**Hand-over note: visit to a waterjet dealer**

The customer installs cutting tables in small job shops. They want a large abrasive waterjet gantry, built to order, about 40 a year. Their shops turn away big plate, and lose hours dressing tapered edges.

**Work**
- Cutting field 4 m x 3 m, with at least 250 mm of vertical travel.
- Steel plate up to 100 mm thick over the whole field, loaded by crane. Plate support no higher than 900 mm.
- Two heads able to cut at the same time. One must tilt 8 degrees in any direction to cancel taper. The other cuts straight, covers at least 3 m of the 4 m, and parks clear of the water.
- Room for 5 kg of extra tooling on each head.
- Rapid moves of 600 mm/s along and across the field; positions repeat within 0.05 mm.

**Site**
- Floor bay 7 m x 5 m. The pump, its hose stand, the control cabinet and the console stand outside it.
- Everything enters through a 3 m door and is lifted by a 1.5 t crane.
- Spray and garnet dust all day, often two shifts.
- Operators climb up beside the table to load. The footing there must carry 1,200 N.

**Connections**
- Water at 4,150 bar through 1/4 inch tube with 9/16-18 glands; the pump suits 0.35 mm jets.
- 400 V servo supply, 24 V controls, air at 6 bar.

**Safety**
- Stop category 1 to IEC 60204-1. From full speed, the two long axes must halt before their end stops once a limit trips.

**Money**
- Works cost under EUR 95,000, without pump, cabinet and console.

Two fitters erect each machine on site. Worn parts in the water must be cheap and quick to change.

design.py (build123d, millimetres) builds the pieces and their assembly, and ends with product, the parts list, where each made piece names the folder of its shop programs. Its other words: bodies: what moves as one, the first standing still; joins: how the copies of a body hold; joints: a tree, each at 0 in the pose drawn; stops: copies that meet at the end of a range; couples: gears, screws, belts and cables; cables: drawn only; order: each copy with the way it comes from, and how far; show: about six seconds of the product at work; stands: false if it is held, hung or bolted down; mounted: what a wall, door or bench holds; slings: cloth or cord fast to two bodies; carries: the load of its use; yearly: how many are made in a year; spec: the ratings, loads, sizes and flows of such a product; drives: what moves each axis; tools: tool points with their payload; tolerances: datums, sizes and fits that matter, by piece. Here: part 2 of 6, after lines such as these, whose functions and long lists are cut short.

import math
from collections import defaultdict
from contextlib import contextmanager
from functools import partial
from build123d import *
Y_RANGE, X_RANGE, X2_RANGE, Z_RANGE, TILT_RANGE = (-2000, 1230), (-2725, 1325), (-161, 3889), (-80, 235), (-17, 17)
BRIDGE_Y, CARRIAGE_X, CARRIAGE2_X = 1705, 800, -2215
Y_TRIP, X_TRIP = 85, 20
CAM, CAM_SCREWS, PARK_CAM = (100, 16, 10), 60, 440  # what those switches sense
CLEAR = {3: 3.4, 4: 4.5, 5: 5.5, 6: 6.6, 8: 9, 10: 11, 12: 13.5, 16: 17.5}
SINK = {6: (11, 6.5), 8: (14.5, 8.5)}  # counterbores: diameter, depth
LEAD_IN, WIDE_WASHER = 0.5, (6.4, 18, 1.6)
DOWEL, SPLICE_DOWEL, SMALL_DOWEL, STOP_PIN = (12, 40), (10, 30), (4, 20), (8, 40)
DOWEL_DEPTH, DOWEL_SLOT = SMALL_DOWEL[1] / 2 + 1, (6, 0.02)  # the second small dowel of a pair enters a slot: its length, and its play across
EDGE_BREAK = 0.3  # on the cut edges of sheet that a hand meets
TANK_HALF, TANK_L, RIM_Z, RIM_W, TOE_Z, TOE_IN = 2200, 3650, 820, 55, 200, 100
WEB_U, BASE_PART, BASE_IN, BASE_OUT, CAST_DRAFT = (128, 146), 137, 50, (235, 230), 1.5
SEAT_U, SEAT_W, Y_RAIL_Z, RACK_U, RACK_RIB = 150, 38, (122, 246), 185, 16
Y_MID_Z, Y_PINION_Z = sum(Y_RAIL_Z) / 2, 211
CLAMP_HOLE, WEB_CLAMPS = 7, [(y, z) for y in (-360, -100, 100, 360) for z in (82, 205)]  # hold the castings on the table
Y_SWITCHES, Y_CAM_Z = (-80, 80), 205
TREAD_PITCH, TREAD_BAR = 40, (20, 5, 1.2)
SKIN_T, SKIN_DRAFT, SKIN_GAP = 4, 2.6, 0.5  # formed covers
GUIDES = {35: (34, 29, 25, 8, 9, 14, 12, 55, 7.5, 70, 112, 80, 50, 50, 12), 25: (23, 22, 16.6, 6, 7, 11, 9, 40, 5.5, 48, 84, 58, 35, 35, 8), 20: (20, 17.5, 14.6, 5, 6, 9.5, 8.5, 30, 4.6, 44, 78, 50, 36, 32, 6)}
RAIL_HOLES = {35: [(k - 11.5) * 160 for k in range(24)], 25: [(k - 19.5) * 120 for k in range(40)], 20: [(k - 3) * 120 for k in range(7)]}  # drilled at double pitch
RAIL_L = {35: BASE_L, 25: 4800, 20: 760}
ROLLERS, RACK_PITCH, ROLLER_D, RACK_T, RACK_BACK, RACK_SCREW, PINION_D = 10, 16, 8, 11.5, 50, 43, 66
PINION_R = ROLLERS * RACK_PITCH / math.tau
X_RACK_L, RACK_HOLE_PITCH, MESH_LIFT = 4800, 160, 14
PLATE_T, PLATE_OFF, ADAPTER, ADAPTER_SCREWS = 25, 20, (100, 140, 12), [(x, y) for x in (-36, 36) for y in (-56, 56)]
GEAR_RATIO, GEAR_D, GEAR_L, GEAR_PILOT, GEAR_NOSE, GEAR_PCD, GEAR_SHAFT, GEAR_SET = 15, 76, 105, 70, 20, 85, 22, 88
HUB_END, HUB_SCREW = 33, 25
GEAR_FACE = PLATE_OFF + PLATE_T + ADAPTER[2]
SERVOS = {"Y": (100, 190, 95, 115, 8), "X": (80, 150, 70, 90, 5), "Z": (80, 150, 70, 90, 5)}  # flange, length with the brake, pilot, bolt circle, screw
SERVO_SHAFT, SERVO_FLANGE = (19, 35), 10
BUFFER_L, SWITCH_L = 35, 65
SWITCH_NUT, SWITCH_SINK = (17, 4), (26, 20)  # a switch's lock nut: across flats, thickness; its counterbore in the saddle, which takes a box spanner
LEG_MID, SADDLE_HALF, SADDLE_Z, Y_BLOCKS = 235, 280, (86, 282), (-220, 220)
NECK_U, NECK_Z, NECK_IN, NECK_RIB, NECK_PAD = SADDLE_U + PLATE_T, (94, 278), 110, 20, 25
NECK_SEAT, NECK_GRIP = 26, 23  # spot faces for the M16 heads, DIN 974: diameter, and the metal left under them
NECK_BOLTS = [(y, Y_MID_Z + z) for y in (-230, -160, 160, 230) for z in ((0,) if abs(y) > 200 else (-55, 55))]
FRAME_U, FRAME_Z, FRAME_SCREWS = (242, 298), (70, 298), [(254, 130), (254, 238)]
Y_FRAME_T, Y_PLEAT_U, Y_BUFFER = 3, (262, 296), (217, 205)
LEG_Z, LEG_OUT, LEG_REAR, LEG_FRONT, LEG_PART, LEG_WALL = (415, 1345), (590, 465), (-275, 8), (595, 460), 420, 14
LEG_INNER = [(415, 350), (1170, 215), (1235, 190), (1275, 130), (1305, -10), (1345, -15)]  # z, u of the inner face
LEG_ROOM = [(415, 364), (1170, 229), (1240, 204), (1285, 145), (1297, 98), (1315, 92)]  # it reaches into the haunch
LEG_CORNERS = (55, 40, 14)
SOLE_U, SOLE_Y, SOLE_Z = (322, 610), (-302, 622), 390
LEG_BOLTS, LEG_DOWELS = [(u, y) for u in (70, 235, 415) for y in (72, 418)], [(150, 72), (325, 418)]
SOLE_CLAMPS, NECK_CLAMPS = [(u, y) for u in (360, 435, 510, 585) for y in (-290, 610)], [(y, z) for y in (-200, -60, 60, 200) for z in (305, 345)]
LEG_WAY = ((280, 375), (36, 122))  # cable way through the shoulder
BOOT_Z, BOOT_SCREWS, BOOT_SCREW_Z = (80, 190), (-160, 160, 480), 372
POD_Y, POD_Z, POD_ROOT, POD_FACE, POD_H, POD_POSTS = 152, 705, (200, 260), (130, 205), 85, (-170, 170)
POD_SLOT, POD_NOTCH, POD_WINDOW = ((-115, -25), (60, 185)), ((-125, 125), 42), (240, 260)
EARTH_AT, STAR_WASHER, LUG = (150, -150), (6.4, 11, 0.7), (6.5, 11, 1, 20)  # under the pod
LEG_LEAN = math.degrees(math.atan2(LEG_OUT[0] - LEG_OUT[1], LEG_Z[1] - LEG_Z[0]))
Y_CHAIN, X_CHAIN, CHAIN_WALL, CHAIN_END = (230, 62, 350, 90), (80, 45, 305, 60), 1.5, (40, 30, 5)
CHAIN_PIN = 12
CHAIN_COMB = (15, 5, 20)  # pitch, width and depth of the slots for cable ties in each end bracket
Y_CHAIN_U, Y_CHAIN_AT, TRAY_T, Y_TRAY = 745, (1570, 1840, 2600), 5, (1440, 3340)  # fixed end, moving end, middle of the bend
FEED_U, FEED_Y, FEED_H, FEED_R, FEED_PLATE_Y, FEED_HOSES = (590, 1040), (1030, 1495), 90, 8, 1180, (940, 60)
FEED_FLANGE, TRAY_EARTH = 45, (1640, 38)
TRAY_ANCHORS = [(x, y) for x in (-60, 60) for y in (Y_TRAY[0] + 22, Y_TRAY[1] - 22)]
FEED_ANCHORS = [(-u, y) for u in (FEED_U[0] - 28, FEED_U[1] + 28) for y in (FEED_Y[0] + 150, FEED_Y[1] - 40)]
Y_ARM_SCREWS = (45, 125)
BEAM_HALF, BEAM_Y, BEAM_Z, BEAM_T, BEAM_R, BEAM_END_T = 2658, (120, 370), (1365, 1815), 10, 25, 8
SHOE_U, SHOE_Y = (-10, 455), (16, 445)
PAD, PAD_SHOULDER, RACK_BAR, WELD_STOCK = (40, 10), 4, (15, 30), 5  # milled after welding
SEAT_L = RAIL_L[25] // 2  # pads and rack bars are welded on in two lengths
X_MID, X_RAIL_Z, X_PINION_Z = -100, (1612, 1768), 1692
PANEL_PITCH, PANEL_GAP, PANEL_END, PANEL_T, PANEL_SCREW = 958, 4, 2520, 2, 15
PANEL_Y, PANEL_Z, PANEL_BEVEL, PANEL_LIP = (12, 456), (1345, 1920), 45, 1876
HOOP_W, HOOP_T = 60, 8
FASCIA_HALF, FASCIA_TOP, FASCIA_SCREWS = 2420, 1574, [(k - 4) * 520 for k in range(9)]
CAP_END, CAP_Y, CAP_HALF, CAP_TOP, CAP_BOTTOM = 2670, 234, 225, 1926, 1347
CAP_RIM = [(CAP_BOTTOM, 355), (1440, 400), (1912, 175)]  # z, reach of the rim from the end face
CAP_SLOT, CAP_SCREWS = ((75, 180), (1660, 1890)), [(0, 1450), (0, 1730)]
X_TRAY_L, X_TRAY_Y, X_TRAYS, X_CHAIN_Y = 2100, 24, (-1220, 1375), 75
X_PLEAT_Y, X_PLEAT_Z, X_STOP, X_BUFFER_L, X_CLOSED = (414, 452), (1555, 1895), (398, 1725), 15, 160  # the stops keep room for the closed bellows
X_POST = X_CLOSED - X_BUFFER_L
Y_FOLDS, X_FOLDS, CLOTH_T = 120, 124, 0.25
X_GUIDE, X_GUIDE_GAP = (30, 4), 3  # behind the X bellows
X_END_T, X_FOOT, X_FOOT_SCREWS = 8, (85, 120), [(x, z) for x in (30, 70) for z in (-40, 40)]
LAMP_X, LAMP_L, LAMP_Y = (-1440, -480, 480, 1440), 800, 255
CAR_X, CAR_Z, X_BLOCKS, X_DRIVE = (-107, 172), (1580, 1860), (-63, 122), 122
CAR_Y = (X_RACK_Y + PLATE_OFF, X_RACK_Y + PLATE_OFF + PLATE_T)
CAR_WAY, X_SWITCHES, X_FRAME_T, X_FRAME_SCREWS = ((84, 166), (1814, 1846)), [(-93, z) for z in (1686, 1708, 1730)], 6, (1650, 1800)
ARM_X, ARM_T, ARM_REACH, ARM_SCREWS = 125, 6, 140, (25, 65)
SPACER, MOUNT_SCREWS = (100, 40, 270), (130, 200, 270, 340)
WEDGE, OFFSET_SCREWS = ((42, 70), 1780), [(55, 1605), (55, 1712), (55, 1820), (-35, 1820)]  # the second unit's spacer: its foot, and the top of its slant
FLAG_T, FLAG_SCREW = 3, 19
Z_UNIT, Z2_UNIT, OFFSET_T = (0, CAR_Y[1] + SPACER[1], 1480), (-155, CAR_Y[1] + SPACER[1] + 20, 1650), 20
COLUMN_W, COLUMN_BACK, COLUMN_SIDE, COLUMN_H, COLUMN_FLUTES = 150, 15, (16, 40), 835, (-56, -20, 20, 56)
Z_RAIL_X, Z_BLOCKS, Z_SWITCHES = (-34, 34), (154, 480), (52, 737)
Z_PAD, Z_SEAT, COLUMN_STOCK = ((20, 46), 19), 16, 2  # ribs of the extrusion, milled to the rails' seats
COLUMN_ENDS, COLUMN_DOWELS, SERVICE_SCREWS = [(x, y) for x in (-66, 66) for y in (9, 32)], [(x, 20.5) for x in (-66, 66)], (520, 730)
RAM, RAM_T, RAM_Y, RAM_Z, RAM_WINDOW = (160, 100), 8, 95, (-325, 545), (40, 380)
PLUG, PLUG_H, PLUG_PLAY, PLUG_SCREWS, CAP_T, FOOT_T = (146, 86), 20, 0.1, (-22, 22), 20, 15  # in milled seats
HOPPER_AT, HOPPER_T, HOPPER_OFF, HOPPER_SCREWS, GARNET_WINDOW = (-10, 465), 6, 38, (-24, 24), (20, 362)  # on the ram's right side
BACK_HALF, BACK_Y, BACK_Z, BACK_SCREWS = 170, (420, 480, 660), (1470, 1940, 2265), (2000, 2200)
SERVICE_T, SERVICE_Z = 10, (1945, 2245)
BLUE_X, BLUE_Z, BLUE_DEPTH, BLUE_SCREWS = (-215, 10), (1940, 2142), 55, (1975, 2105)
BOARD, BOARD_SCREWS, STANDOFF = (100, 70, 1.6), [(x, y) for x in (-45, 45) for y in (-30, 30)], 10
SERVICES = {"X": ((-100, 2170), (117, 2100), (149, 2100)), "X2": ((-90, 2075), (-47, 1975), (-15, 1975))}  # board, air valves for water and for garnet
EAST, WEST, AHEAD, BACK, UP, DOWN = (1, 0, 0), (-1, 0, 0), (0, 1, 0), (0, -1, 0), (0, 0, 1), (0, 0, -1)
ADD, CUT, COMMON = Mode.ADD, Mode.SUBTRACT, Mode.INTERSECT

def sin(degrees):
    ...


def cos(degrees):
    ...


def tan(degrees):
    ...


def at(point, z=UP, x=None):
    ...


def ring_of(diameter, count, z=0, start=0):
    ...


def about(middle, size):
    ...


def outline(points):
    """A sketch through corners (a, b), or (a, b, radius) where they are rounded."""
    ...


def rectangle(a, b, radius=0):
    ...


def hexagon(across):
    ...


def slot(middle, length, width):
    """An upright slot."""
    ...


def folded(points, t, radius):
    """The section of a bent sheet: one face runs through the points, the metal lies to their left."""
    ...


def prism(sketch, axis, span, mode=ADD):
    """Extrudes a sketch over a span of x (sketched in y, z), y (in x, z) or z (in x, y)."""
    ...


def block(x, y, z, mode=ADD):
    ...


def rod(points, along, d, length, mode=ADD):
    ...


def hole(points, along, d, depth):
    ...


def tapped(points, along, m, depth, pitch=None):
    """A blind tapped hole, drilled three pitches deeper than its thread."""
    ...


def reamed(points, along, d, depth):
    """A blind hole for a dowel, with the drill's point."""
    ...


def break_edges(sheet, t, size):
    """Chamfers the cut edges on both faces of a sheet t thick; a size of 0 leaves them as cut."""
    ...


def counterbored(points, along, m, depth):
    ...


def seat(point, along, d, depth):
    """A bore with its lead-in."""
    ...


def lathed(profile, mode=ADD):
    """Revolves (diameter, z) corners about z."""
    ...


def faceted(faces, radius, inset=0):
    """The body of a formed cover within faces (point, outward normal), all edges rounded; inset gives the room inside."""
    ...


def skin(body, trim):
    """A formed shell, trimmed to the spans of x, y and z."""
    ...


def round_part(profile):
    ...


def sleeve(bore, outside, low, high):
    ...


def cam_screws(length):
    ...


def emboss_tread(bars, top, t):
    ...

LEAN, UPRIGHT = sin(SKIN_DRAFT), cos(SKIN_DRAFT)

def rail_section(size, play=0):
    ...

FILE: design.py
def guide_rail(size):
    _, h, _, _, bore, head, sink = GUIDES[size][:7]
    with BuildPart() as rail:
        prism(rail_section(size), "x", about(0, RAIL_L[size]))
        with Locations(*[(x, 0, h) for x in RAIL_HOLES[size]]):
            CounterBoreHole(bore / 2, head / 2, sink, h)
    return rail.part


def block_holes(size, x=0, y=0):
    along, across = GUIDES[size][12:14]
    return [(x + a * along / 2, y + b * across / 2) for a in (-1, 1) for b in (-1, 1)]


def grease_nipple():
    return round_part([(0, 0), (7, 0), (7, 4), (4.5, 5), (4.5, 7), (6.5, 8.5), (4, 11), (0, 11)])


def guide_block(size):
    m, (high, gap, width, length, steel), deep = GUIDES[size][3], GUIDES[size][7:12], GUIDES[size][14]
    with BuildPart() as piece:
        block(about(0, steel), about(0, width), (gap, high))
        block(about(0, length), about(0, width - 2), (gap, high - 2))  # end caps with wipers
        if size > 20:
            with Locations(at((length / 2, 0, GUIDES[size][1] + 5), EAST)):
                add(grease_nipple())
        prism(rail_section(size, 0.1), "x", about(0, length), CUT)
        hole([(x, y, high) for x, y in block_holes(size)], DOWN, m, deep)
    return piece.part


def rack_holes(length):
    count = length // RACK_HOLE_PITCH
    return [(k - (count - 1) / 2) * RACK_HOLE_PITCH for k in range(count)]


def rack(length):
    """Along x, teeth up, y from the pinion's axis. The flanks follow the rollers' cycloid."""
    roller = ROLLER_D / 2 + 0.15
    flank = [(PINION_R * (math.radians(a) - sin(a)) + roller * cos(a / 2), -PINION_R * cos(a) - roller * sin(a / 2)) for a in (0, 30, 47)]
    tip, half, edges = flank[-1], length / 2, []
    for k in range(length // RACK_PITCH):
        x = (k + 0.5) * RACK_PITCH - half
        edges += [Edge.make_line((x - RACK_PITCH + tip[0] if k else -half, tip[1]), (x - tip[0], tip[1])), Edge.make_three_point_arc(*[(x - a, b) for a, b in flank[::-1]]),
                  Edge.make_three_point_arc((x - roller, -PINION_R), (x, -PINION_R - roller), (x + roller, -PINION_R)), Edge.make_three_point_arc(*[(x + a, b) for a, b in flank])]
    back = [(x + tip[0], tip[1]), (half, tip[1]), (half, -RACK_BACK), (-half, -RACK_BACK), (-half, tip[1])]
    edges += [Edge.make_line(a, b) for a, b in zip(back, back[1:])]
    with BuildPart() as bar:
        extrude(Face(Wire(edges), [Wire.make_circle(CLEAR[6] / 2, Plane((x, -RACK_SCREW, 0))) for x in rack_holes(length)]), amount=RACK_T, dir=UP)
        hole([(x, -RACK_SCREW, RACK_T) for x in rack_holes(length)], DOWN, *SINK[6])
    return bar.part


def make_roller_pinion():
    with BuildPart() as pinion:
        lathed([(GEAR_SHAFT, -5), (PINION_D, -5), (PINION_D, -1), (30, -1), (30, RACK_T + 1), (PINION_D, RACK_T + 1), (PINION_D, RACK_T + 5), (40, RACK_T + 5), (40, HUB_END), (GEAR_SHAFT, HUB_END)])
        rod(ring_of(2 * PINION_R, ROLLERS, -1, -90), UP, ROLLER_D, RACK_T + 2)
        block(about(0, 6), (0, GEAR_SHAFT / 2 + 2.8), (-5, HUB_END), CUT)  # keyway DIN 6885
        hole([(0, -20, HUB_SCREW)], AHEAD, 6, 12)
    return pinion.part


def servo_holes(axis, z=0):
    return ring_of(SERVOS[axis][3], 4, z, 45)


def gearbox(axis):
    """The output flange lies on z = 0, the motor sits on top. The nose holds the front one of two taper roller bearings."""
    flange, _, pilot, _, m = SERVOS[axis]
    with BuildPart() as case:
        lathed([(0, -GEAR_NOSE), (GEAR_PILOT - 1, -GEAR_NOSE), (GEAR_PILOT, LEAD_IN - GEAR_NOSE), (GEAR_PILOT, 0), (GEAR_D, 0), (GEAR_D, GEAR_L - 25), (0, GEAR_L - 25)])
        prism(rectangle(about(0, GEAR_D), about(0, GEAR_D), 6), "z", (0, 16))
        prism(rectangle(about(0, flange), about(0, flange), 6), "z", (GEAR_L - 25, GEAR_L))
        lathed([(0, -GEAR_NOSE), (GEAR_SHAFT + 0.1, -GEAR_NOSE), (GEAR_SHAFT + 0.1, 9.8), (56.4, 9.8), (56.4, 45.2), (14.1, 45.2), (14.1, 59.8), (36.4, 59.8), (36.4, 100.2), (30, 100.2), (30, GEAR_L - 4), (pilot, GEAR_L - 4), (pilot, GEAR_L), (0, GEAR_L)], CUT)
        hole(ring_of(GEAR_PCD, 4, 0, 45), UP, 6, 12)
        hole(servo_holes(axis, GEAR_L), DOWN, m, 18)
        hole([(0, 0, GEAR_SET)], AHEAD, 9, flange)
    return case.part


def make_gearbox_output():
    with BuildPart() as carrier:
        lathed([(0, -GEAR_FACE), (GEAR_SHAFT - 1, -GEAR_FACE), (GEAR_SHAFT, LEAD_IN - GEAR_FACE), (GEAR_SHAFT, 10), (56, 10), (56, 45), (15, 45), (15, 25), (0, 25)])
        block(about(0, 6), (0, GEAR_SHAFT / 2 + 2.5), (2 - GEAR_FACE, 34 - GEAR_FACE))  # key 6 x 6
    return carrier.part


def make_gearbox_input():
    with BuildPart() as sun:
        lathed([(0, 26), (14, 26), (14, 60), (36, 60), (36, 100), (SERVO_SHAFT[0], 100), (SERVO_SHAFT[0], 68), (0, 68)])
        hole([(0, 0, GEAR_SET)], AHEAD, 6, 18)
    return sun.part


def servo(axis):
    """The flange's face lies on z = 0, the shaft points down."""
    flange, length, pilot, _, m = SERVOS[axis]
    half, flat = flange / 2, flange * 0.2
    with BuildPart() as case:
        prism(rectangle((-half, half), (-half, half), 6), "z", (0, SERVO_FLANGE))
        prism(outline([(half, -flat), (half, flat), (flat, half), (-flat, half), (-half, flat), (-half, -flat), (-flat, -half), (flat, -half)]), "z", (SERVO_FLANGE, length - 25))
        lathed([(0, length - 25), (flange - 12, length - 25), (flange - 12, length, 5), (0, length)])  # encoder cover
        rod([(0, 0, 0)], DOWN, pilot, 3)
        block(about(0, 26), (half, half + 24), (length - 62, length - 30))  # socket for the hybrid plug
        hole(servo_holes(axis), UP, CLEAR[m], SERVO_FLANGE)
        lathed([(0, -3), (SERVO_SHAFT[0] + 0.1, -3), (SERVO_SHAFT[0] + 0.1, 14.8), (flange / 2 + 1, 14.8), (flange / 2 + 1, length - 39.8), (12.1, length - 39.8), (12.1, length - 12), (0, length - 12)], CUT)
    return case.part


def servo_rotor(axis):
    flange, length = SERVOS[axis][:2]
    d, out = SERVO_SHAFT
    return round_part([(0, -out), (d - 1, -out), (d, LEAD_IN - out), (d, 15), (flange / 2, 15), (flange / 2, length - 40), (12, length - 40), (12, length - 14), (0, length - 14)])


def make_proximity_switch():
    return round_part([(0, 0), (10, 0), (10, 5), (12, 5), (12, SWITCH_L - 8), (9, SWITCH_L - 8), (9, SWITCH_L), (0, SWITCH_L)])


def make_switch_nut():
    with BuildPart() as nut:
        prism(hexagon(SWITCH_NUT[0]), "z", (0, SWITCH_NUT[1]))
        hole([(0, 0, 0)], UP, 12, SWITCH_NUT[1])
    return nut.part


def make_drive_adapter():
    """Slides down its slots to preload the pinion."""
    w, h, t = ADAPTER
    with BuildPart() as adapter:
        prism(rectangle(about(0, w), about(0, h), 8), "z", (0, t))
        seat((0, 0, t), DOWN, GEAR_PILOT, t)
        counterbored(ring_of(GEAR_PCD, 4, 0, 45), UP, 6, t)
        with BuildSketch():
            with Locations(*ADAPTER_SCREWS):
                SlotOverall(13, CLEAR[8], rotation=90)
        extrude(amount=t, mode=CUT)
    return adapter.part


def drive_window(x, y):
    """The pinion's way through a slide plate, and the threads of its adapter."""
    d = GEAR_PILOT + 4
    prism(slot((x, y + MESH_LIFT / 2), d + MESH_LIFT, d), "z", (0, PLATE_T), CUT)
    hole([(x + a, y + b, 0) for a, b in ADAPTER_SCREWS], UP, 8, PLATE_T)


def pleats(length, depth, height, count):
    """Folded cloth along z, with a flat leaf at each end."""
    t = CLOTH_T
    step = (length - t) / count
    across = t * math.hypot(depth, step) / step
    folds = [((depth - across - 1) / 2 * (-1) ** k, t / 2 + k * step) for k in range(count + 1)]
    with BuildPart() as bellows:
        prism(outline([(a + s * across / 2, b) for s in (1, -1) for a, b in folds[::s]]), "x", about(0, height))
        for z in (0, length - t):
            block(about(0, height), about(0, depth), (z, z + t))
    return bellows.part


def cable_chain(size, lower, upper):
    """Side bands and crossbars. The bend's middle lies at x = 0; the lower and upper runs reach back along -x."""
    width, height, bend, link = size

    def band(outer, inner):
        with BuildSketch() as side:
            with Locations((-4000, 0)):
                SlotCenterToCenter(8000, outer)
                SlotCenterToCenter(8000, inner, mode=CUT)
            Polygon((-lower, -bend), (bend, -bend), (bend, bend), (-upper, bend), (-upper, 0), (-lower, 0), align=None, mode=COMMON)
        return side.sketch

    middle = (bend - height) / 2
    windows = [Location((-x, 0, s * middle)) for s, run in ((-1, lower), (1, upper)) for x in range(link // 2, int(run) - link // 2, link)]
    windows += [Rot(0, a, 0) * Pos(0, 0, middle) for a in range(15, 180, 30)]
    with BuildPart() as chain:
        prism(band(bend, bend - 2 * height), "y", about(0, width))
        prism(band(bend - 2 * CHAIN_WALL, bend - 2 * (height - CHAIN_WALL)), "y", about(0, width - 2 * CHAIN_WALL), CUT)
        with Locations(*windows):
            Box(link / 4, width - 24, height + 8, mode=CUT)
        hole([(CHAIN_PIN - run, -width / 2, s * middle) for s, run in ((-1, lower), (1, upper))], AHEAD, CHAIN_PIN + 0.4, width)
    return chain.part


def chain_screws(size):
    return [(-CHAIN_END[0] - CHAIN_END[1] / 2, s * (size[0] / 2 - 7)) for s in (-1, 1)]


def chain_end(size):
    """The chain begins at x = 0; the tongue lies on z = 0, and each cable and hose is tied to a tooth of its comb."""
    (width, height), (length, tongue, t), (pitch, slot, depth) = size[:2], CHAIN_END, CHAIN_COMB
    with BuildPart() as end:
        block((-length, 0), about(0, width), (0, height))
        block((-length, 0), about(0, width - 6), (t, height - 3), CUT)
        block((-length - tongue, -length), about(0, width), (0, t))
        with Locations((depth / 2 - length - tongue, 0, t / 2)), GridLocations(0, pitch, 1, width // pitch - 1):
            Box(depth, slot, t, mode=CUT)
        for s in (-1, 1):
            block((-4, 2 * CHAIN_PIN), (s * (width / 2 - 5), s * (width / 2 - CHAIN_WALL - 0.3)), (t, height - t))
            rod([(CHAIN_PIN, s * width / 2, height / 2)], (0, -s, 0), CHAIN_PIN, 4)  # the first link's pins
        hole([(x, y, 0) for x, y in chain_screws(size)], UP, CLEAR[5], t)
    return end.part


# Saddle and leg


def make_saddle():
    """x along the rail, y up from the floor, z outward from the blocks."""
    with BuildPart() as saddle:
        prism(rectangle((-SADDLE_HALF, SADDLE_HALF), SADDLE_Z, 4), "z", (0, PLATE_T))
        drive_window(0, Y_PINION_Z)
        counterbored([(x, y, PLATE_T) for a in Y_BLOCKS for z in Y_RAIL_Z for x, y in block_holes(35, a, z)], DOWN, 8, PLATE_T)
        hole([(y, z, 0) for y, z in NECK_BOLTS], UP, 16, PLATE_T)
        hole([(y, Y_CAM_Z, 0) for y in Y_SWITCHES], UP, 12, PLATE_T)
        hole([(y, Y_CAM_Z, PLATE_T) for y in Y_SWITCHES], DOWN, *SWITCH_SINK)
    return saddle.part


def on_leg(ends, z):
    return ends[0] + (ends[1] - ends[0]) * (z - LEG_Z[0]) / (LEG_Z[1] - LEG_Z[0])


def leg_column(rows, wall=0):
    """Lofted through bevelled sections that are widest at the parting."""
    long, deep, small = LEG_CORNERS
    sections = []
    for z, inner in rows:
        outer, slope = on_leg(LEG_OUT, z) - wall, tan(CAST_DRAFT)
        half = [(inner, deep), (min(inner + long, LEG_PART - 5), 0), (LEG_PART, 0), (outer - small, 0), (outer, small)]
        rear = [(u, on_leg(LEG_REAR, z) + wall + v + slope * abs(u - LEG_PART), z) for u, v in half]
        front = [(u, on_leg(LEG_FRONT, z) - wall - v - slope * abs(u - LEG_PART), z) for u, v in half]
        sections.append(Wire.make_polygon(rear + front[::-1]))
    return Solid.make_loft(sections, ruled=True)


LEG_FACE = Plane(origin=(on_leg(LEG_OUT, POD_Z), POD_Y, POD_Z), x_dir=AHEAD, z_dir=(cos(LEG_LEAN), 0, sin(LEG_LEAN)))
BOOT_NORMAL = Vector(UPRIGHT, 0, -LEAN)
BOOT_HOLES = [Vector(SOLE_U[1] - (SOLE_Z - BOOT_SCREW_Z) * tan(SKIN_DRAFT), y, BOOT_SCREW_Z) for y in BOOT_SCREWS]


def leg_foot(stock=0):
    """The sole, and the two ribbed cheeks that reach in under the step to the saddle."""
    lug = SOLE_U[1] - SKIN_T / UPRIGHT
    with BuildPart() as foot:
        prism(rectangle(SOLE_U, SOLE_Y, 25), "z", (SOLE_Z, LEG_Z[0]))
        prism(rectangle((390, 550), about(LEG_MID, 190), 25), "z", (SOLE_Z, LEG_Z[0]), CUT)
        block((SOLE_U[0] + 3, SOLE_U[0] + 3 + NECK_RIB), about(LEG_MID, 2 * SADDLE_HALF), (NECK_Z[1] + 10, SOLE_Z))
        for s in (-1, 1):
            block((NECK_U - stock, NECK_U + NECK_PAD), (LEG_MID + s * NECK_IN, LEG_MID + s * SADDLE_HALF), NECK_Z)
            for y in (NECK_IN, SADDLE_HALF - NECK_RIB):
                prism(outline([(NECK_U + 5, NECK_Z[0]), (340, NECK_Z[0], 40), (560, SOLE_Z), (SOLE_U[0] + 3, SOLE_Z), (SOLE_U[0] + 3, NECK_Z[1], 8), (NECK_U + 5, NECK_Z[1])]), "y", (LEG_MID + s * y, LEG_MID + s * (y + NECK_RIB)))
        for y in BOOT_SCREWS:
            prism(outline([(lug, SOLE_Z), (lug - 18, SOLE_Z), (lug - 18, SOLE_Z - 32, 4), (lug - 32 * tan(SKIN_DRAFT), SOLE_Z - 32, 4)]), "y", about(y, 30))
    return foot.part


def leg_room():
    """The hollow of the column, with the window under the pod and the cable way through the shoulder."""
    with BuildPart() as room:
        add(leg_column(LEG_ROOM, LEG_WALL))
        extrude(LEG_FACE.offset(-30) * rectangle(about(0, POD_WINDOW[0]), about(0, POD_WINDOW[1]), 30), amount=30.5, dir=LEG_FACE.z_dir)
        prism(rectangle(*LEG_WAY, 15), "z", (LEG_ROOM[-1][0] - 10, LEG_Z[1] + 1))
    return room.part


def leg_casting(stock=0):
    with BuildPart() as casting:
        add(leg_column(LEG_INNER))
        add(leg_room(), mode=CUT)
        root = [edge.center() for edge in casting.edges().group_by(Axis.Z)[0]]
        if stock:
            extrude(casting.faces().sort_by(Axis.Z)[-1], amount=stock)
        add(leg_foot(stock))
        fillet([edge for edge in casting.edges() if any((edge.center() - middle).length < 0.01 for middle in root)], 5)
    return casting.part


def make_right_leg():
    with BuildPart() as leg:
        add(leg_casting())
        hole([(NECK_U, LEG_MID + y, z) for y, z in NECK_BOLTS], EAST, CLEAR[16], NECK_PAD)
        hole([(NECK_U + NECK_GRIP, LEG_MID + y, z) for y, z in NECK_BOLTS], EAST, NECK_SEAT, NECK_PAD - NECK_GRIP)
        hole([(u, y, SOLE_Z) for u, y in SOLE_CLAMPS], UP, CLAMP_HOLE, LEG_Z[0] - SOLE_Z)
        hole([(SOLE_U[0] + 3, LEG_MID + y, z) for y, z in NECK_CLAMPS], EAST, CLAMP_HOLE, NECK_RIB)
        tapped([(u, y, LEG_Z[1]) for u, y in LEG_BOLTS], DOWN, 16, 32)
        for s in (-1, 1):
            tapped([(u, LEG_MID + s * SADDLE_HALF, z) for u, z in FRAME_SCREWS], (0, -s, 0), 5, 10)
        hole([p - BOOT_NORMAL * SKIN_T for p in BOOT_HOLES], -BOOT_NORMAL, 6, 20)
        hole([LEG_FACE.from_local_coords((0, y, 0)) for y in POD_POSTS], -LEG_FACE.z_dir, 6, LEG_WALL + 1)
        hole([LEG_FACE.from_local_coords((*EARTH_AT, 0))], -LEG_FACE.z_dir, 6, LEG_WALL + 1)
        tapped([(SOLE_U[1], y, (SOLE_Z + LEG_Z[0]) / 2) for y in Y_ARM_SCREWS], WEST, 8, 16)
    return leg.part


def make_left_leg():
    """The master side: only this leg is dowelled to the beam."""
    with BuildPart() as leg:
        add(mirror(make_right_leg(), Plane.YZ, mode=Mode.PRIVATE))
        reamed([(-u, y, LEG_Z[1]) for u, y in LEG_DOWELS], DOWN, DOWEL[0], 22)
    return leg.part


SOLE_MID, SOLE_HALF = sum(SOLE_Y) / 2, (SOLE_Y[1] - SOLE_Y[0]) / 2
BOOT_FACES = [((450, 0, BOOT_Z[0]), DOWN), ((450, 0, 480), UP), ((SOLE_U[1], 0, SOLE_Z), tuple(BOOT_NORMAL)), ((SOLE_U[0] - 70, 0, SOLE_Z), (-UPRIGHT, 0, -LEAN)), ((600, 0, BOOT_Z[1]), (105, 0, -80)),
              *[((0, s * SOLE_HALF, SOLE_Z), (0, s * UPRIGHT, -LEAN)) for s in (-1, 1)], *[((0, s * (SOLE_HALF - 10), BOOT_Z[1] - 30), (0, s * 80, -70)) for s in (-1, 1)]]
BOOT = partial(faceted, BOOT_FACES, 25), ((SOLE_U[0], 700), (-500, 500), (0, SOLE_Z - SKIN_GAP))


def make_foot_cover():
    """y from the middle of the sole."""
    with BuildPart() as boot:
        skin(*BOOT)
        hole([p - Vector(0, SOLE_MID, 0) for p in BOOT_HOLES], -BOOT_NORMAL, CLEAR[6], SKIN_T)
    return boot.part


POD_FACES = [((0, 0, POD_H), UP), ((0, 0, -40), DOWN), *[((s * POD_ROOT[0], 0, 0), (s * POD_H, 0, POD_ROOT[0] - POD_FACE[0])) for s in (-1, 1)], *[((0, s * POD_ROOT[1], 0), (0, s * POD_H, POD_ROOT[1] - POD_FACE[1])) for s in (-1, 1)]]
POD = partial(faceted, POD_FACES, 10), ((-300, 300), (-400, 400), (SKIN_GAP, 100))


def make_leg_pod():
    """On the leg's outer face: x along it, y up it."""
    with BuildPart() as pod:
        skin(*POD)
        prism(rectangle([-x for x in POD_SLOT[0][::-1]], POD_SLOT[1], 6), "z", (POD_H - SKIN_T, POD_H), CUT)
        prism(rectangle(POD_NOTCH[0], (-POD_ROOT[1] - 20, -POD_ROOT[1] + POD_NOTCH[1]), 10), "z", (0, POD_H), CUT)
        hole([(0, y, POD_H) for y in POD_POSTS], DOWN, CLEAR[6], SKIN_T)
    return pod.part


def standoff(m, across, length, stud):
    with BuildPart() as post:
        prism(hexagon(across), "z", (0, length))
        rod([(0, 0, 0)], DOWN, m, stud)
        hole([(0, 0, length)], DOWN, m, 2.5 * m)
    return post.part


def make_earth_lock_washer():
    return round_part(sleeve(*STAR_WASHER[:2], 0, STAR_WASHER[2]))


def make_earth_lug():
    bore, eye, t, length = LUG
    with BuildPart() as lug:
        rod([(0, 0, 0)], UP, eye, t)
        block(about(0, 5), (-length / 2 - 2, 0), (0, t))
        rod([(0, -length, 3)], AHEAD, 5.6, length / 2)
        hole([(0, -length, 3)], AHEAD, 3.6, length / 2)
        hole([(0, 0, 0)], UP, bore, t)
    return lug.part


def make_y_bellows_frame():
    with BuildPart() as frame:
        prism(rectangle(FRAME_U, FRAME_Z, 3), "y", about(0, Y_FRAME_T))
        hole([(u, -Y_FRAME_T / 2, z) for u, z in FRAME_SCREWS], AHEAD, CLEAR[5], Y_FRAME_T)
    return frame.part


Y_CHAIN_TOP = TRAY_T + Y_CHAIN[2]
Y_ARM_HOLES = [(Y_CHAIN_U + b, Y_CHAIN_AT[1] - BRIDGE_Y + a) for a, b in chain_screws(Y_CHAIN)]


def make_y_chain_arm():
    """Of the left leg, where u runs along -x."""
    with BuildPart() as arm:
        prism(folded([(-Y_CHAIN_U - Y_CHAIN[0] / 2, Y_CHAIN_TOP), (-SOLE_U[1], Y_CHAIN_TOP), (-SOLE_U[1], LEG_Z[0] + 2)], ARM_T, 8), "y", (Y_ARM_SCREWS[0] - 20, Y_ARM_SCREWS[1] + 20))
        hole([(-SOLE_U[1], y, (SOLE_Z + LEG_Z[0]) / 2) for y in Y_ARM_SCREWS], WEST, CLEAR[8], ARM_T)
        hole([(-u, y, Y_CHAIN_TOP) for u, y in Y_ARM_HOLES], UP, 5, ARM_T)
    return arm.part


def make_y_chain_tray(edge=EDGE_BREAK):
    half = Y_CHAIN[0] / 2 + 10
    with BuildPart() as tray:
        prism(folded([(-half, 60), (-half, 0), (half, 0), (half, 60)], TRAY_T, TRAY_T), "y", Y_TRAY)
        break_edges(tray, TRAY_T, edge)
        hole([(b, Y_CHAIN_AT[0] + a, 0) for a, b in chain_screws(Y_CHAIN)], UP, 5, TRAY_T)
        hole([(x, y, 0) for x, y in TRAY_ANCHORS], UP, CLEAR[10], TRAY_T)
        hole([(half, *TRAY_EARTH)], WEST, 6, TRAY_T)
    return tray.part


FEED_TREAD = [(-sum(FEED_U) / 2 + (i - 4) * TREAD_PITCH, sum(FEED_Y) / 2 + (j - 5) * TREAD_PITCH, 45 * (-1) ** (i + j)) for i in range(9) for j in range(11)]


def make_feed_cover(edge=EDGE_BREAK):
    near, far = -FEED_U[0], -FEED_U[1]
    with BuildPart() as cover:
        prism(folded([(near + FEED_FLANGE, TRAY_T), (near, TRAY_T), (near, FEED_H), (far, FEED_H), (far, TRAY_T), (far - FEED_FLANGE, TRAY_T)], TRAY_T, FEED_R), "y", FEED_Y)
        break_edges(cover, TRAY_T, edge)
        emboss_tread(FEED_TREAD, FEED_H, TRAY_T)
        hole([(x, y, 0) for x, y in FEED_ANCHORS], UP, CLEAR[10], TRAY_T)
    return cover.part


FEED_SOCKETS, FEED_SOCKET, FEED_Z = (-Y_CHAIN_U - 75, -Y_CHAIN_U + 75), (112, 36), 40  # cut-out for a size 24B housing
FEED_SCREWS = [(x, z) for x in (-65, 65) for z in (-16, 16)]
FEED_BACK = 60  # the closed housing behind the plate


def make_feed_plate():
    with BuildPart() as bulkhead:
        prism(outline([(TRAY_T - FEED_U[1], 0), (-TRAY_T - FEED_U[0], 0), (-TRAY_T - FEED_U[0], FEED_H - TRAY_T, FEED_R), (TRAY_T - FEED_U[1], FEED_H - TRAY_T, FEED_R)]), "y", (0, TRAY_T))
        for x in FEED_SOCKETS:
            prism(rectangle(about(x, FEED_SOCKET[0]), about(FEED_Z, FEED_SOCKET[1]), 2), "y", (0, TRAY_T), CUT)
        hole([(-FEED_HOSES[0], 0, FEED_Z)], AHEAD, FEED_HOSES[1], TRAY_T)
        hole([(x + a, 0, FEED_Z + b) for x in FEED_SOCKETS for a, b in FEED_SCREWS], AHEAD, 4, TRAY_T)
    return bulkhead.part


def make_feed_connector():
    w, h = FEED_SOCKET
    with BuildPart() as socket:
        prism(rectangle(about(0, 140), about(0, 43), 4), "z", (0, 5))
        prism(rectangle(about(0, w - 1), about(0, h - 1), 4), "z", (-FEED_BACK, 35))
        prism(rectangle(about(0, w - 12), about(0, h - 12), 3), "z", (15, 35), CUT)
        block((w / 2 - 12, w / 2 - 6), (h / 2 - 12, h / 2 - 6), (15, 35))  # key
        hole([(x, y, 0) for x, y in FEED_SCREWS], UP, CLEAR[4], 5)
    return socket.part


# Bridge

X_SENSED = BEAM_Y[1] + CAM[2]
X_CAMS = [(CARRIAGE2_X + X2_RANGE[0] + X_SWITCHES[2][0] + X_TRIP - CAM[0] / 2, X_SWITCHES[2][1]), (-1800, X_SWITCHES[1][1]), (CARRIAGE_X + X_RANGE[1] + X_SWITCHES[0][0] - X_TRIP + CAM[0] / 2, X_SWITCHES[0][1])]  # left end, home, right end
X_PARK = (CARRIAGE_X + X_RANGE[0] + X_SWITCHES[0][0] - X_TRIP - PARK_CAM / 2, X_SWITCHES[0][1])  # sensed while the second nozzle is not over the water
LAMP_SCREWS = [(x + s * (LAMP_L / 2 - 12), LAMP_Y) for x in LAMP_X for s in (-1, 1)]
FASCIA_SCREW_Y = BEAM_Y[1] - 45
X_ENDS = (CARRIAGE2_X + X2_RANGE[0] + CAR_X[0] - X_FRAME_T - X_CLOSED, CARRIAGE_X + X_RANGE[1] + CAR_X[1] + X_FRAME_T + X_CLOSED)


def make_beam():
    with BuildPart() as beam:
        prism(rectangle(BEAM_Y, BEAM_Z, BEAM_R), "x", (-BEAM_HALF, BEAM_HALF))
        prism(rectangle((BEAM_Y[0] + BEAM_T, BEAM_Y[1] - BEAM_T), (BEAM_Z[0] + BEAM_T, BEAM_Z[1] - BEAM_T), BEAM_R - BEAM_T), "x", (-BEAM_HALF, BEAM_HALF), CUT)
        for cams, length in ((X_CAMS, CAM[0]), ([X_PARK], PARK_CAM)):
            hole([(x + a, BEAM_Y[1], z) for x, z in cams for a in cam_screws(length)], BACK, 5, BEAM_T)
        hole([(end - s * x, BEAM_Y[1], X_STOP[1] + z) for s, end in zip((-1, 1), X_ENDS) for x, z in X_FOOT_SCREWS], BACK, 8, BEAM_T)
        hole([(x, FASCIA_SCREW_Y, BEAM_Z[0]) for x in FASCIA_SCREWS], UP, 6, BEAM_T)
        hole([(x, y, BEAM_Z[0]) for x, y in LAMP_SCREWS], UP, 5, BEAM_T)
    return beam.part


def beam_shoe(t):
    with BuildPart() as shoe:
        prism(rectangle(SHOE_U, SHOE_Y, 10), "z", about(0, t))
        prism(rectangle(LEG_WAY[0], (LEG_WAY[1][0] + 9, LEG_WAY[1][1]), 15), "z", about(0, t), CUT)
        hole([(u, y, -t / 2) for u, y in LEG_BOLTS], UP, CLEAR[16], t)
        hole([(u, y, -t / 2) for u, y in LEG_DOWELS], UP, DOWEL[0], t)
    return shoe.part


def make_beam_shoe():
    return beam_shoe(BEAM_Z[0] - LEG_Z[1])


def make_beam_end():
    with BuildPart() as end:
        prism(rectangle((BEAM_Y[0] + 5, BEAM_Y[1] - 5), (BEAM_Z[0] + 5, BEAM_Z[1] - 5), BEAM_R - 5), "x", about(0, BEAM_END_T))
        hole([(-BEAM_END_T / 2, CAP_Y + y, z) for y, z in CAP_SCREWS], EAST, 6, BEAM_END_T)
        hole([(-BEAM_END_T / 2, sum(BEAM_Y) / 2, sum(BEAM_Z) / 2)], EAST, 60, BEAM_END_T)
    return end.part


def make_rail_pad():
    """The rail is set down on its shoulder."""
    with BuildPart() as pad:
        block(about(0, SEAT_L), about(0, PAD[0]), (0, PAD[1] + PAD_SHOULDER))
        block(about(0, SEAT_L), (-GUIDES[25][0] / 2, PAD[0] / 2), (PAD[1], PAD[1] + PAD_SHOULDER), CUT)
        hole([(x - SEAT_L / 2, 0, 0) for x in RAIL_HOLES[25] if x > 0], UP, 6, PAD[1])
    return pad.part


def make_rack_bar():
    with BuildPart() as bar:
        block(about(0, SEAT_L), about(0, RACK_BAR[0]), (0, RACK_BAR[1]))
        tapped([(x, 0, RACK_BAR[1]) for x in rack_holes(SEAT_L)], DOWN, 6, 16)
    return bar.part


BEVEL_NORMAL = Vector(0, -1, 1).normalized()
HOOP_END = X_PLEAT_Y[0] - X_GUIDE_GAP - X_GUIDE[1]
PANEL_HOLES = [(Vector(0, PANEL_Y[0] + PANEL_BEVEL / 2, PANEL_Z[1] - PANEL_BEVEL / 2), BEVEL_NORMAL), (Vector(0, PANEL_Y[0], PANEL_Z[0] + 55), Vector(BACK))]

def make_panel_hoop():
    y, z, cut = PANEL_Y[0] + PANEL_T, PANEL_Z[1] - PANEL_T, PANEL_BEVEL - PANEL_T * (1 - tan(22.5))
    with BuildPart() as hoop:
        prism(folded([(HOOP_END, z), (y + cut, z), (y, z - cut), (y, BEAM_Z[0] - HOOP_T), (BEAM_Y[0] + 80, BEAM_Z[0] - HOOP_T)], HOOP_T, 10), "x", about(0, HOOP_W))
        for point, normal in PANEL_HOLES:
            hole([point + Vector(s * (PANEL_SCREW + PANEL_GAP / 2), 0, 0) for s in (-1, 1)], -normal, 5, PANEL_T + HOOP_T)
    return hoop.part


def make_end_hoop():
    """Stands on the beam's shoe."""
    y, z, cut = PANEL_Y[0] + PANEL_T, PANEL_Z[1] - PANEL_T, PANEL_BEVEL - PANEL_T * (1 - tan(22.5))
    with BuildPart() as hoop:
        prism(folded([(HOOP_END, z), (y + cut, z), (y, z - cut), (y, BEAM_Z[0])], HOOP_T, 10), "x", about(0, 2 * PANEL_SCREW))
        for point, normal in PANEL_HOLES:
            hole([point], -normal, 5, PANEL_T + HOOP_T)
    return hoop.part


PANEL_L, END_PANEL_L = PANEL_PITCH - PANEL_GAP, PANEL_END - 2 * PANEL_PITCH - PANEL_GAP / 2


def panel(length, edge):
    (rear, front), (low, top) = PANEL_Y, PANEL_Z
    with BuildPart() as sheet:
        prism(folded([(front, PANEL_LIP), (front, top), (rear + PANEL_BEVEL, top), (rear, top - PANEL_BEVEL), (rear, low + 2)], PANEL_T, PANEL_T), "x", about(0, length))
        break_edges(sheet, PANEL_T, edge)
        for point, normal in PANEL_HOLES:
            hole([point + Vector(s * (length / 2 - PANEL_SCREW), 0, 0) for s in (-1, 1)], -normal, CLEAR[5], PANEL_T)
    return sheet.part


def make_rear_panel(edge=EDGE_BREAK):
    return panel(PANEL_L, edge)


def make_end_panel(edge=EDGE_BREAK):
    return panel(END_PANEL_L, edge)


def make_fascia(edge=EDGE_BREAK):
    low, reach = BEAM_Z[0] - PANEL_T, TANK_HALF + SHOE_U[0] - 10
    with BuildPart() as fascia:
        prism(folded([(FASCIA_SCREW_Y - 20, low), (PANEL_Y[1], low), (PANEL_Y[1], FASCIA_TOP)], PANEL_T, PANEL_T), "x", (-reach, reach))
        block((-FASCIA_HALF, FASCIA_HALF), (PANEL_Y[1] - PANEL_T, PANEL_Y[1]), (low + 12, FASCIA_TOP))
        break_edges(fascia, PANEL_T, edge)
        hole([(x, FASCIA_SCREW_Y, low) for x in FASCIA_SCREWS], UP, CLEAR[6], PANEL_T)
    return fascia.part


def make_bellows_ledge():
    """With the fascia it forms the channel that the X bellows slide in."""
    y, z = X_PLEAT_Y[0] - 2 * X_GUIDE_GAP, X_PLEAT_Z[0] - X_GUIDE_GAP
    with BuildPart() as ledge:
        prism(folded([(PANEL_Y[1] - PANEL_T, z), (y, z), (y, FASCIA_TOP)], PANEL_T, PANEL_T), "x", (-FASCIA_HALF, FASCIA_HALF))
    return ledge.part


X_GUIDE_AT = (HOOP_END + X_GUIDE[1] / 2, PANEL_Z[1] - PANEL_T - 1 - X_GUIDE[0] / 2)


def make_bellows_guide():
    """With the panels' lips it holds the top of the X bellows."""
    with BuildPart() as strip:
        Box(2 * PANEL_END, X_GUIDE[1], X_GUIDE[0])
    return strip.part


CAP_FACES = [((0, 0, 1600), EAST), ((-460, 0, 1600), WEST), ((0, 0, CAP_TOP), (LEAN, 0, UPRIGHT)), ((0, 0, CAP_BOTTOM - 50), (LEAN, 0, -UPRIGHT)), *[((0, s * CAP_HALF, 0), (LEAN, s * UPRIGHT, 0)) for s in (-1, 1)]]
CAP = partial(faceted, CAP_FACES, 16), ((-CAP_RIM[1][1], 10), (-300, 300), (CAP_BOTTOM, 2000))


def make_shoulder_cap():
    """x outward from its end face, y from its middle."""
    with BuildPart() as cap:
        skin(*CAP)
        prism(outline([*[(-reach, z) for z, reach in CAP_RIM], (-CAP_RIM[-1][1], 2000), (10, 2000), (10, CAP_BOTTOM)]), "y", (-300, 300), COMMON)
        prism(rectangle(*CAP_SLOT, 6), "x", (-SKIN_T, 0), CUT)
        hole([(0, y, z) for y, z in CAP_SCREWS], WEST, CLEAR[6], SKIN_T)
    return cap.part


X_TRAY_Z = CAR_Z[1] - X_CHAIN[2]


def make_x_chain_tray():
    holes = [(s * (X_TRAY_L / 2 - 15), X_CHAIN_Y + b) for s in (-1, 1) for _, b in chain_screws(X_CHAIN)]
    with BuildPart() as tray:
        prism(folded([(X_TRAY_Y, X_TRAY_Z + 30), (X_TRAY_Y, X_TRAY_Z - TRAY_T), (BEAM_Y[0], X_TRAY_Z - TRAY_T)], TRAY_T, TRAY_T), "x", about(0, X_TRAY_L))
        hole([(x, y, X_TRAY_Z) for x, y in holes], DOWN, 5, TRAY_T)
    return tray.part


def make_x_end_bracket():
    """x outward from the bellows' end, z from their middle. It comes off to let the blocks leave their rails."""
    with BuildPart() as bracket:
        prism(folded([(-X_FOOT[0], BEAM_Y[1]), (X_END_T, BEAM_Y[1]), (X_END_T, X_PLEAT_Y[1])], X_END_T, X_END_T), "z", about(0, X_FOOT[1]))
        block((0, X_END_T), X_PLEAT_Y, about(0, X_PLEAT_Z[1] - X_PLEAT_Z[0]))
        hole([(-x, BEAM_Y[1], z) for x, z in X_FOOT_SCREWS], AHEAD, CLEAR[8], X_END_T)
    return bracket.part


def x_bellows(start, end):
    return pleats(end - start, X_PLEAT_Y[1] - X_PLEAT_Y[0], X_PLEAT_Z[1] - X_PLEAT_Z[0], X_FOLDS)


def make_stop_post():
    return round_part(sleeve(0, 22, 0, X_POST))


def make_led_lamp():
    with BuildPart() as lamp:
        prism(rectangle(about(0, LAMP_L), about(0, 32), 6), "z", (-3, 0))
        prism(outline([(-15, -3), (15, -3), (15, -16, 8), (-15, -16, 8)]), "x", about(0, LAMP_L - 50))
        hole([(s * (LAMP_L / 2 - 12), 0, 0) for s in (-1, 1)], DOWN, CLEAR[5], 3)
    return lamp.part


# Carriage

MOUNT_Z = [Z_UNIT[2] + z for z in MOUNT_SCREWS]


def make_carriage_plate():
    """x against the bridge's, y up from the floor, z forward from the blocks."""
    with BuildPart() as slide:
        prism(rectangle((-CAR_X[1], -CAR_X[0]), CAR_Z, 3), "z", (0, PLATE_T))
        drive_window(-X_DRIVE, X_PINION_Z)
        prism(rectangle([-x for x in CAR_WAY[0][::-1]], CAR_WAY[1], 8), "z", (0, PLATE_T), CUT)
        counterbored([(x, y, PLATE_T) for a in X_BLOCKS for z in X_RAIL_Z for x, y in block_holes(25, -a, z)], DOWN, 6, PLATE_T)
        hole([(0, z, 0) for z in MOUNT_Z], UP, 8, PLATE_T)
        hole([(-x, z, 0) for x, z in OFFSET_SCREWS], UP, 8, PLATE_T)
        hole([(-x, z, 0) for x, z in X_SWITCHES], UP, 12, PLATE_T)
        tapped([(-x, CAR_Z[1], PLATE_T / 2) for x in ARM_SCREWS], BACK, 6, 16)
        for x, way in zip(CAR_X, (WEST, EAST)):
            tapped([(-x, z, PLATE_T / 2) for z in X_FRAME_SCREWS], way, 5, 12)
    return slide.part


def make_x_bellows_frame():
    (y, z), tab, (rear, front) = X_STOP, 27, X_PLEAT_Y
    with BuildPart() as frame:
        prism(outline([(rear, X_PLEAT_Z[0]), (front + 1, X_PLEAT_Z[0]), (front + 1, X_PLEAT_Z[1]), (rear, X_PLEAT_Z[1]), (rear, z + tab, 2), (y - 14, z + tab, 5), (y - 14, z - tab, 5), (rear, z - tab, 2)]), "x", about(0, X_FRAME_T))
        hole([(-X_FRAME_T / 2, y, z)], EAST, 6, X_FRAME_T)
        hole([(-X_FRAME_T / 2, y, z + s * FLAG_SCREW) for s in (-1, 1)], EAST, 5, X_FRAME_T)
        with Locations(*[at((X_FRAME_T / 2, sum(CAR_Y) / 2, z), EAST) for z in X_FRAME_SCREWS]):
            CounterSinkHole(CLEAR[5] / 2, FLAT_HEAD[0] / 2, X_FRAME_T, 90)
    return frame.part


BUFFER_STANDOFF = X_CLOSED - 2 * X_BUFFER_L - FLAG_T


def make_limit_flag():
    """On the second carriage, x from its frame: it reaches under the first carriage's left limit switch before their buffers meet."""
    (y, z), (x, row) = X_STOP, X_SWITCHES[2]
    reach, (low, high) = X_CLOSED + 2 * X_TRIP + X_FRAME_T + x - CAR_X[0], about(row, CAM[1])  # the two close at twice the speed
    with BuildPart() as flag:
        prism(folded([(0, y + 12), (0, X_SENSED - FLAG_T), (reach, X_SENSED - FLAG_T)], FLAG_T, FLAG_T), "z", (low, high))
        block((0, FLAG_T), about(y, 24), (z - FLAG_SCREW - 7, low))
        hole([(0, y, z)], EAST, CLEAR[6], FLAG_T)
        hole([(0, y, z - FLAG_SCREW)], EAST, CLEAR[5], FLAG_T)
    return flag.part


def x_chain_end(s):
    """Where the chain begins on a carriage's arm, when it leaves toward s."""
    return ARM_X + s * ARM_REACH


def make_x_chain_arm():
    half, (near, far) = ARM_REACH - CHAIN_END[0] + 5, about(X_CHAIN_Y, X_CHAIN[0] + 6)
    with BuildPart() as arm:
        prism(outline([(ARM_X - half, near, 4), (ARM_X + half, near, 4), (ARM_X + half, far, 4), (CAR_X[1], far, 10), (CAR_X[1], CAR_Y[1] - 3, 3), (ARM_X - 115, CAR_Y[1] - 3, 3), (ARM_X - 115, far + 30, 10), (ARM_X - half, far, 4)]), "z", (0, ARM_T))
        hole([(x, sum(CAR_Y) / 2, 0) for x in ARM_SCREWS], UP, CLEAR[6], ARM_T)
        hole([(x_chain_end(s) + s * a, X_CHAIN_Y + b, 0) for s in (-1, 1) for a, b in chain_screws(X_CHAIN)], UP, 5, ARM_T)
    return arm.part


def make_z_spacer():
    w, t, h = SPACER
    with BuildPart() as spacer:
        block(about(0, w), (0, t), about(sum(CAR_Z) / 2, h))
        hole([(0, 0, z) for z in MOUNT_Z], AHEAD, CLEAR[8], t)
    return spacer.part


def make_wedge_spacer():
    """The second carriage parks inside the shoulder cap; this spacer's slant clears the cap's rim."""
    ((left, right), knee), (low, high) = WEDGE, about(sum(CAR_Z) / 2, SPACER[2])
    with BuildPart() as spacer:
        prism(outline([(left, low, 3), (right, low, 3), (right, high, 3), (-SPACER[0] / 2, high, 3), (-SPACER[0] / 2, knee, 10)]), "y", (0, SPACER[1]))
        hole([(x, 0, z) for x, z in OFFSET_SCREWS], AHEAD, CLEAR[8], SPACER[1])
    return spacer.part


def service_holes(unit, y, t):
    """Threads for the board's standoffs and the two air valves."""
    board, *valves = SERVICES[unit]
    hole([(board[0] + x, y, board[1] + z) for x, z in BOARD_SCREWS], AHEAD, 3, t)
    hole([(x, y, z + b) for x, z in valves for b in (-15, 15)], AHEAD, 4, t)


def make_service_plate():
    half = BACK_HALF - PANEL_T
    with BuildPart() as piece:
        block((-half, half), (0, SERVICE_T), SERVICE_Z)
        hole([(0, 0, Z_UNIT[2] + z) for z in SERVICE_SCREWS], AHEAD, CLEAR[6], SERVICE_T)
        service_holes("X", 0, SERVICE_T)
        prism(rectangle((85, 155), (1965, 2035), 15), "y", (0, SERVICE_T), CUT)
        for s in (-1, 1):
            tapped([(s * half, SERVICE_T / 2, z) for z in BACK_SCREWS], (-s, 0, 0), 5, 12)
    return piece.part


def make_offset_plate():
    left, right = BLUE_X[0] + PANEL_T, BLUE_X[1] - PANEL_T
    with BuildPart() as piece:
        prism(outline([(-SPACER[0] / 2, CAR_Z[0] + 5, 5), (WEDGE[0][1], CAR_Z[0] + 5, 5), (WEDGE[0][1], 1880, 5), (right, BLUE_Z[0] - 10), (right, BLUE_Z[1] - 2 * PANEL_T - 1), (left, BLUE_Z[1] - 2 * PANEL_T - 1), (left, 1752, 5), (-SPACER[0] / 2, 1752, 10)]), "y", (0, OFFSET_T))
        hole([(x, 0, z) for x, z in OFFSET_SCREWS], AHEAD, CLEAR[8], OFFSET_T)
        hole([(Z2_UNIT[0], 0, Z2_UNIT[2] + z) for z in MOUNT_SCREWS], AHEAD, 8, OFFSET_T)
        service_holes("X2", 0, OFFSET_T)
        for x, way in ((left, EAST), (right, WEST)):
            tapped([(x, OFFSET_T / 2, z) for z in BLUE_SCREWS], way, 5, 12)
    return piece.part


def make_io_board():
    with BuildPart() as board:
        block(about(0, BOARD[0]), about(0, BOARD[1]), (0, BOARD[2]))
        hole([(x, y, 0) for x, y in BOARD_SCREWS], UP, 3.2, BOARD[2])
    return board.part


def make_garnet_hopper():
    """Its flange's back lies on y = 0."""
    with BuildPart() as hopper:
        block((-15, 15), (0, 60), (-20, 20))
        prism(rectangle((-32, 32), (-20, 20), 4), "y", (0, HOPPER_T))
        with Locations((0, HOPPER_OFF, 0)):
            add(round_part([(0, -45), (12, -45), (12, -20), (30, 20), (70, 50), (70, 130, 4), (14, 130), (14, 145), (0, 145)]))
            add(round_part([(0, 25), (26, 25), (64, 52), (64, 124), (0, 124)]), mode=CUT)
        hole([(x, 0, 0) for x in HOPPER_SCREWS], AHEAD, CLEAR[6], HOPPER_T)
    return hopper.part


def make_air_valve():
    with BuildPart() as valve:
        block((-14, 14), (0, 20), (-28, 28))
        prism(rectangle((-14, 14), (0, 24), 4), "z", (28, 62))  # coil
        hole([(0, 0, z) for z in (-15, 15)], AHEAD, CLEAR[4], 20)
    return valve.part


# Z unit


def column_section():
    half, (wall, high), ((inner, outer), rib) = COLUMN_W / 2, COLUMN_SIDE, Z_PAD
    flutes = [p for x in COLUMN_FLUTES for p in ((x - 5, 0), (x - 3, 3), (x + 3, 3), (x + 5, 0))]
    side = [(half, 0), (half, high), (half - wall, high), (half - wall, COLUMN_BACK), (outer, COLUMN_BACK), (outer, rib), (inner, rib), (inner, COLUMN_BACK)]
    return [*flutes, *side, *[(-x, y) for x, y in side[::-1]]]


Z_RAIL_MID = BUFFER_L + RAIL_L[20] / 2
Z_SWITCH_Y = (COLUMN_BACK + COLUMN_SIDE[1]) / 2


def make_z_column():
    with BuildPart() as column:
        prism(outline(column_section()), "z", (0, COLUMN_H))
        for x in ((-Z_PAD[0][1], Z_RAIL_X[0] + GUIDES[20][0] / 2), Z_PAD[0]):  # the left rail lies against a shoulder
            block(x, (Z_SEAT, Z_PAD[1]), (0, COLUMN_H), CUT)
        hole([(x, 0, Z_RAIL_MID + z) for x in Z_RAIL_X for z in RAIL_HOLES[20]], AHEAD, 5, Z_SEAT)
        reamed([(x, y, COLUMN_H) for x, y in COLUMN_DOWELS], DOWN, SMALL_DOWEL[0], DOWEL_DEPTH)
        hole([(0, 0, z) for z in MOUNT_SCREWS], AHEAD, CLEAR[8], COLUMN_BACK)
        hole([(0, 0, z) for z in SERVICE_SCREWS], AHEAD, 6, COLUMN_BACK)
        hole([(-COLUMN_W / 2, Z_SWITCH_Y, z) for z in Z_SWITCHES], EAST, 12, COLUMN_SIDE[0])
        for z, way in ((0, UP), (COLUMN_H, DOWN)):
            tapped([(x, y, z) for x, y in COLUMN_ENDS], way, 6, 18)
    return column.part


RAM_BLOCK_HOLES = [(x, z) for a in Z_RAIL_X for b in Z_BLOCKS for z, x in block_holes(20, b, a)]
PLUG_Z = (RAM_Z[0] + PLUG_H / 2, RAM_Z[1] - PLUG_H / 2)
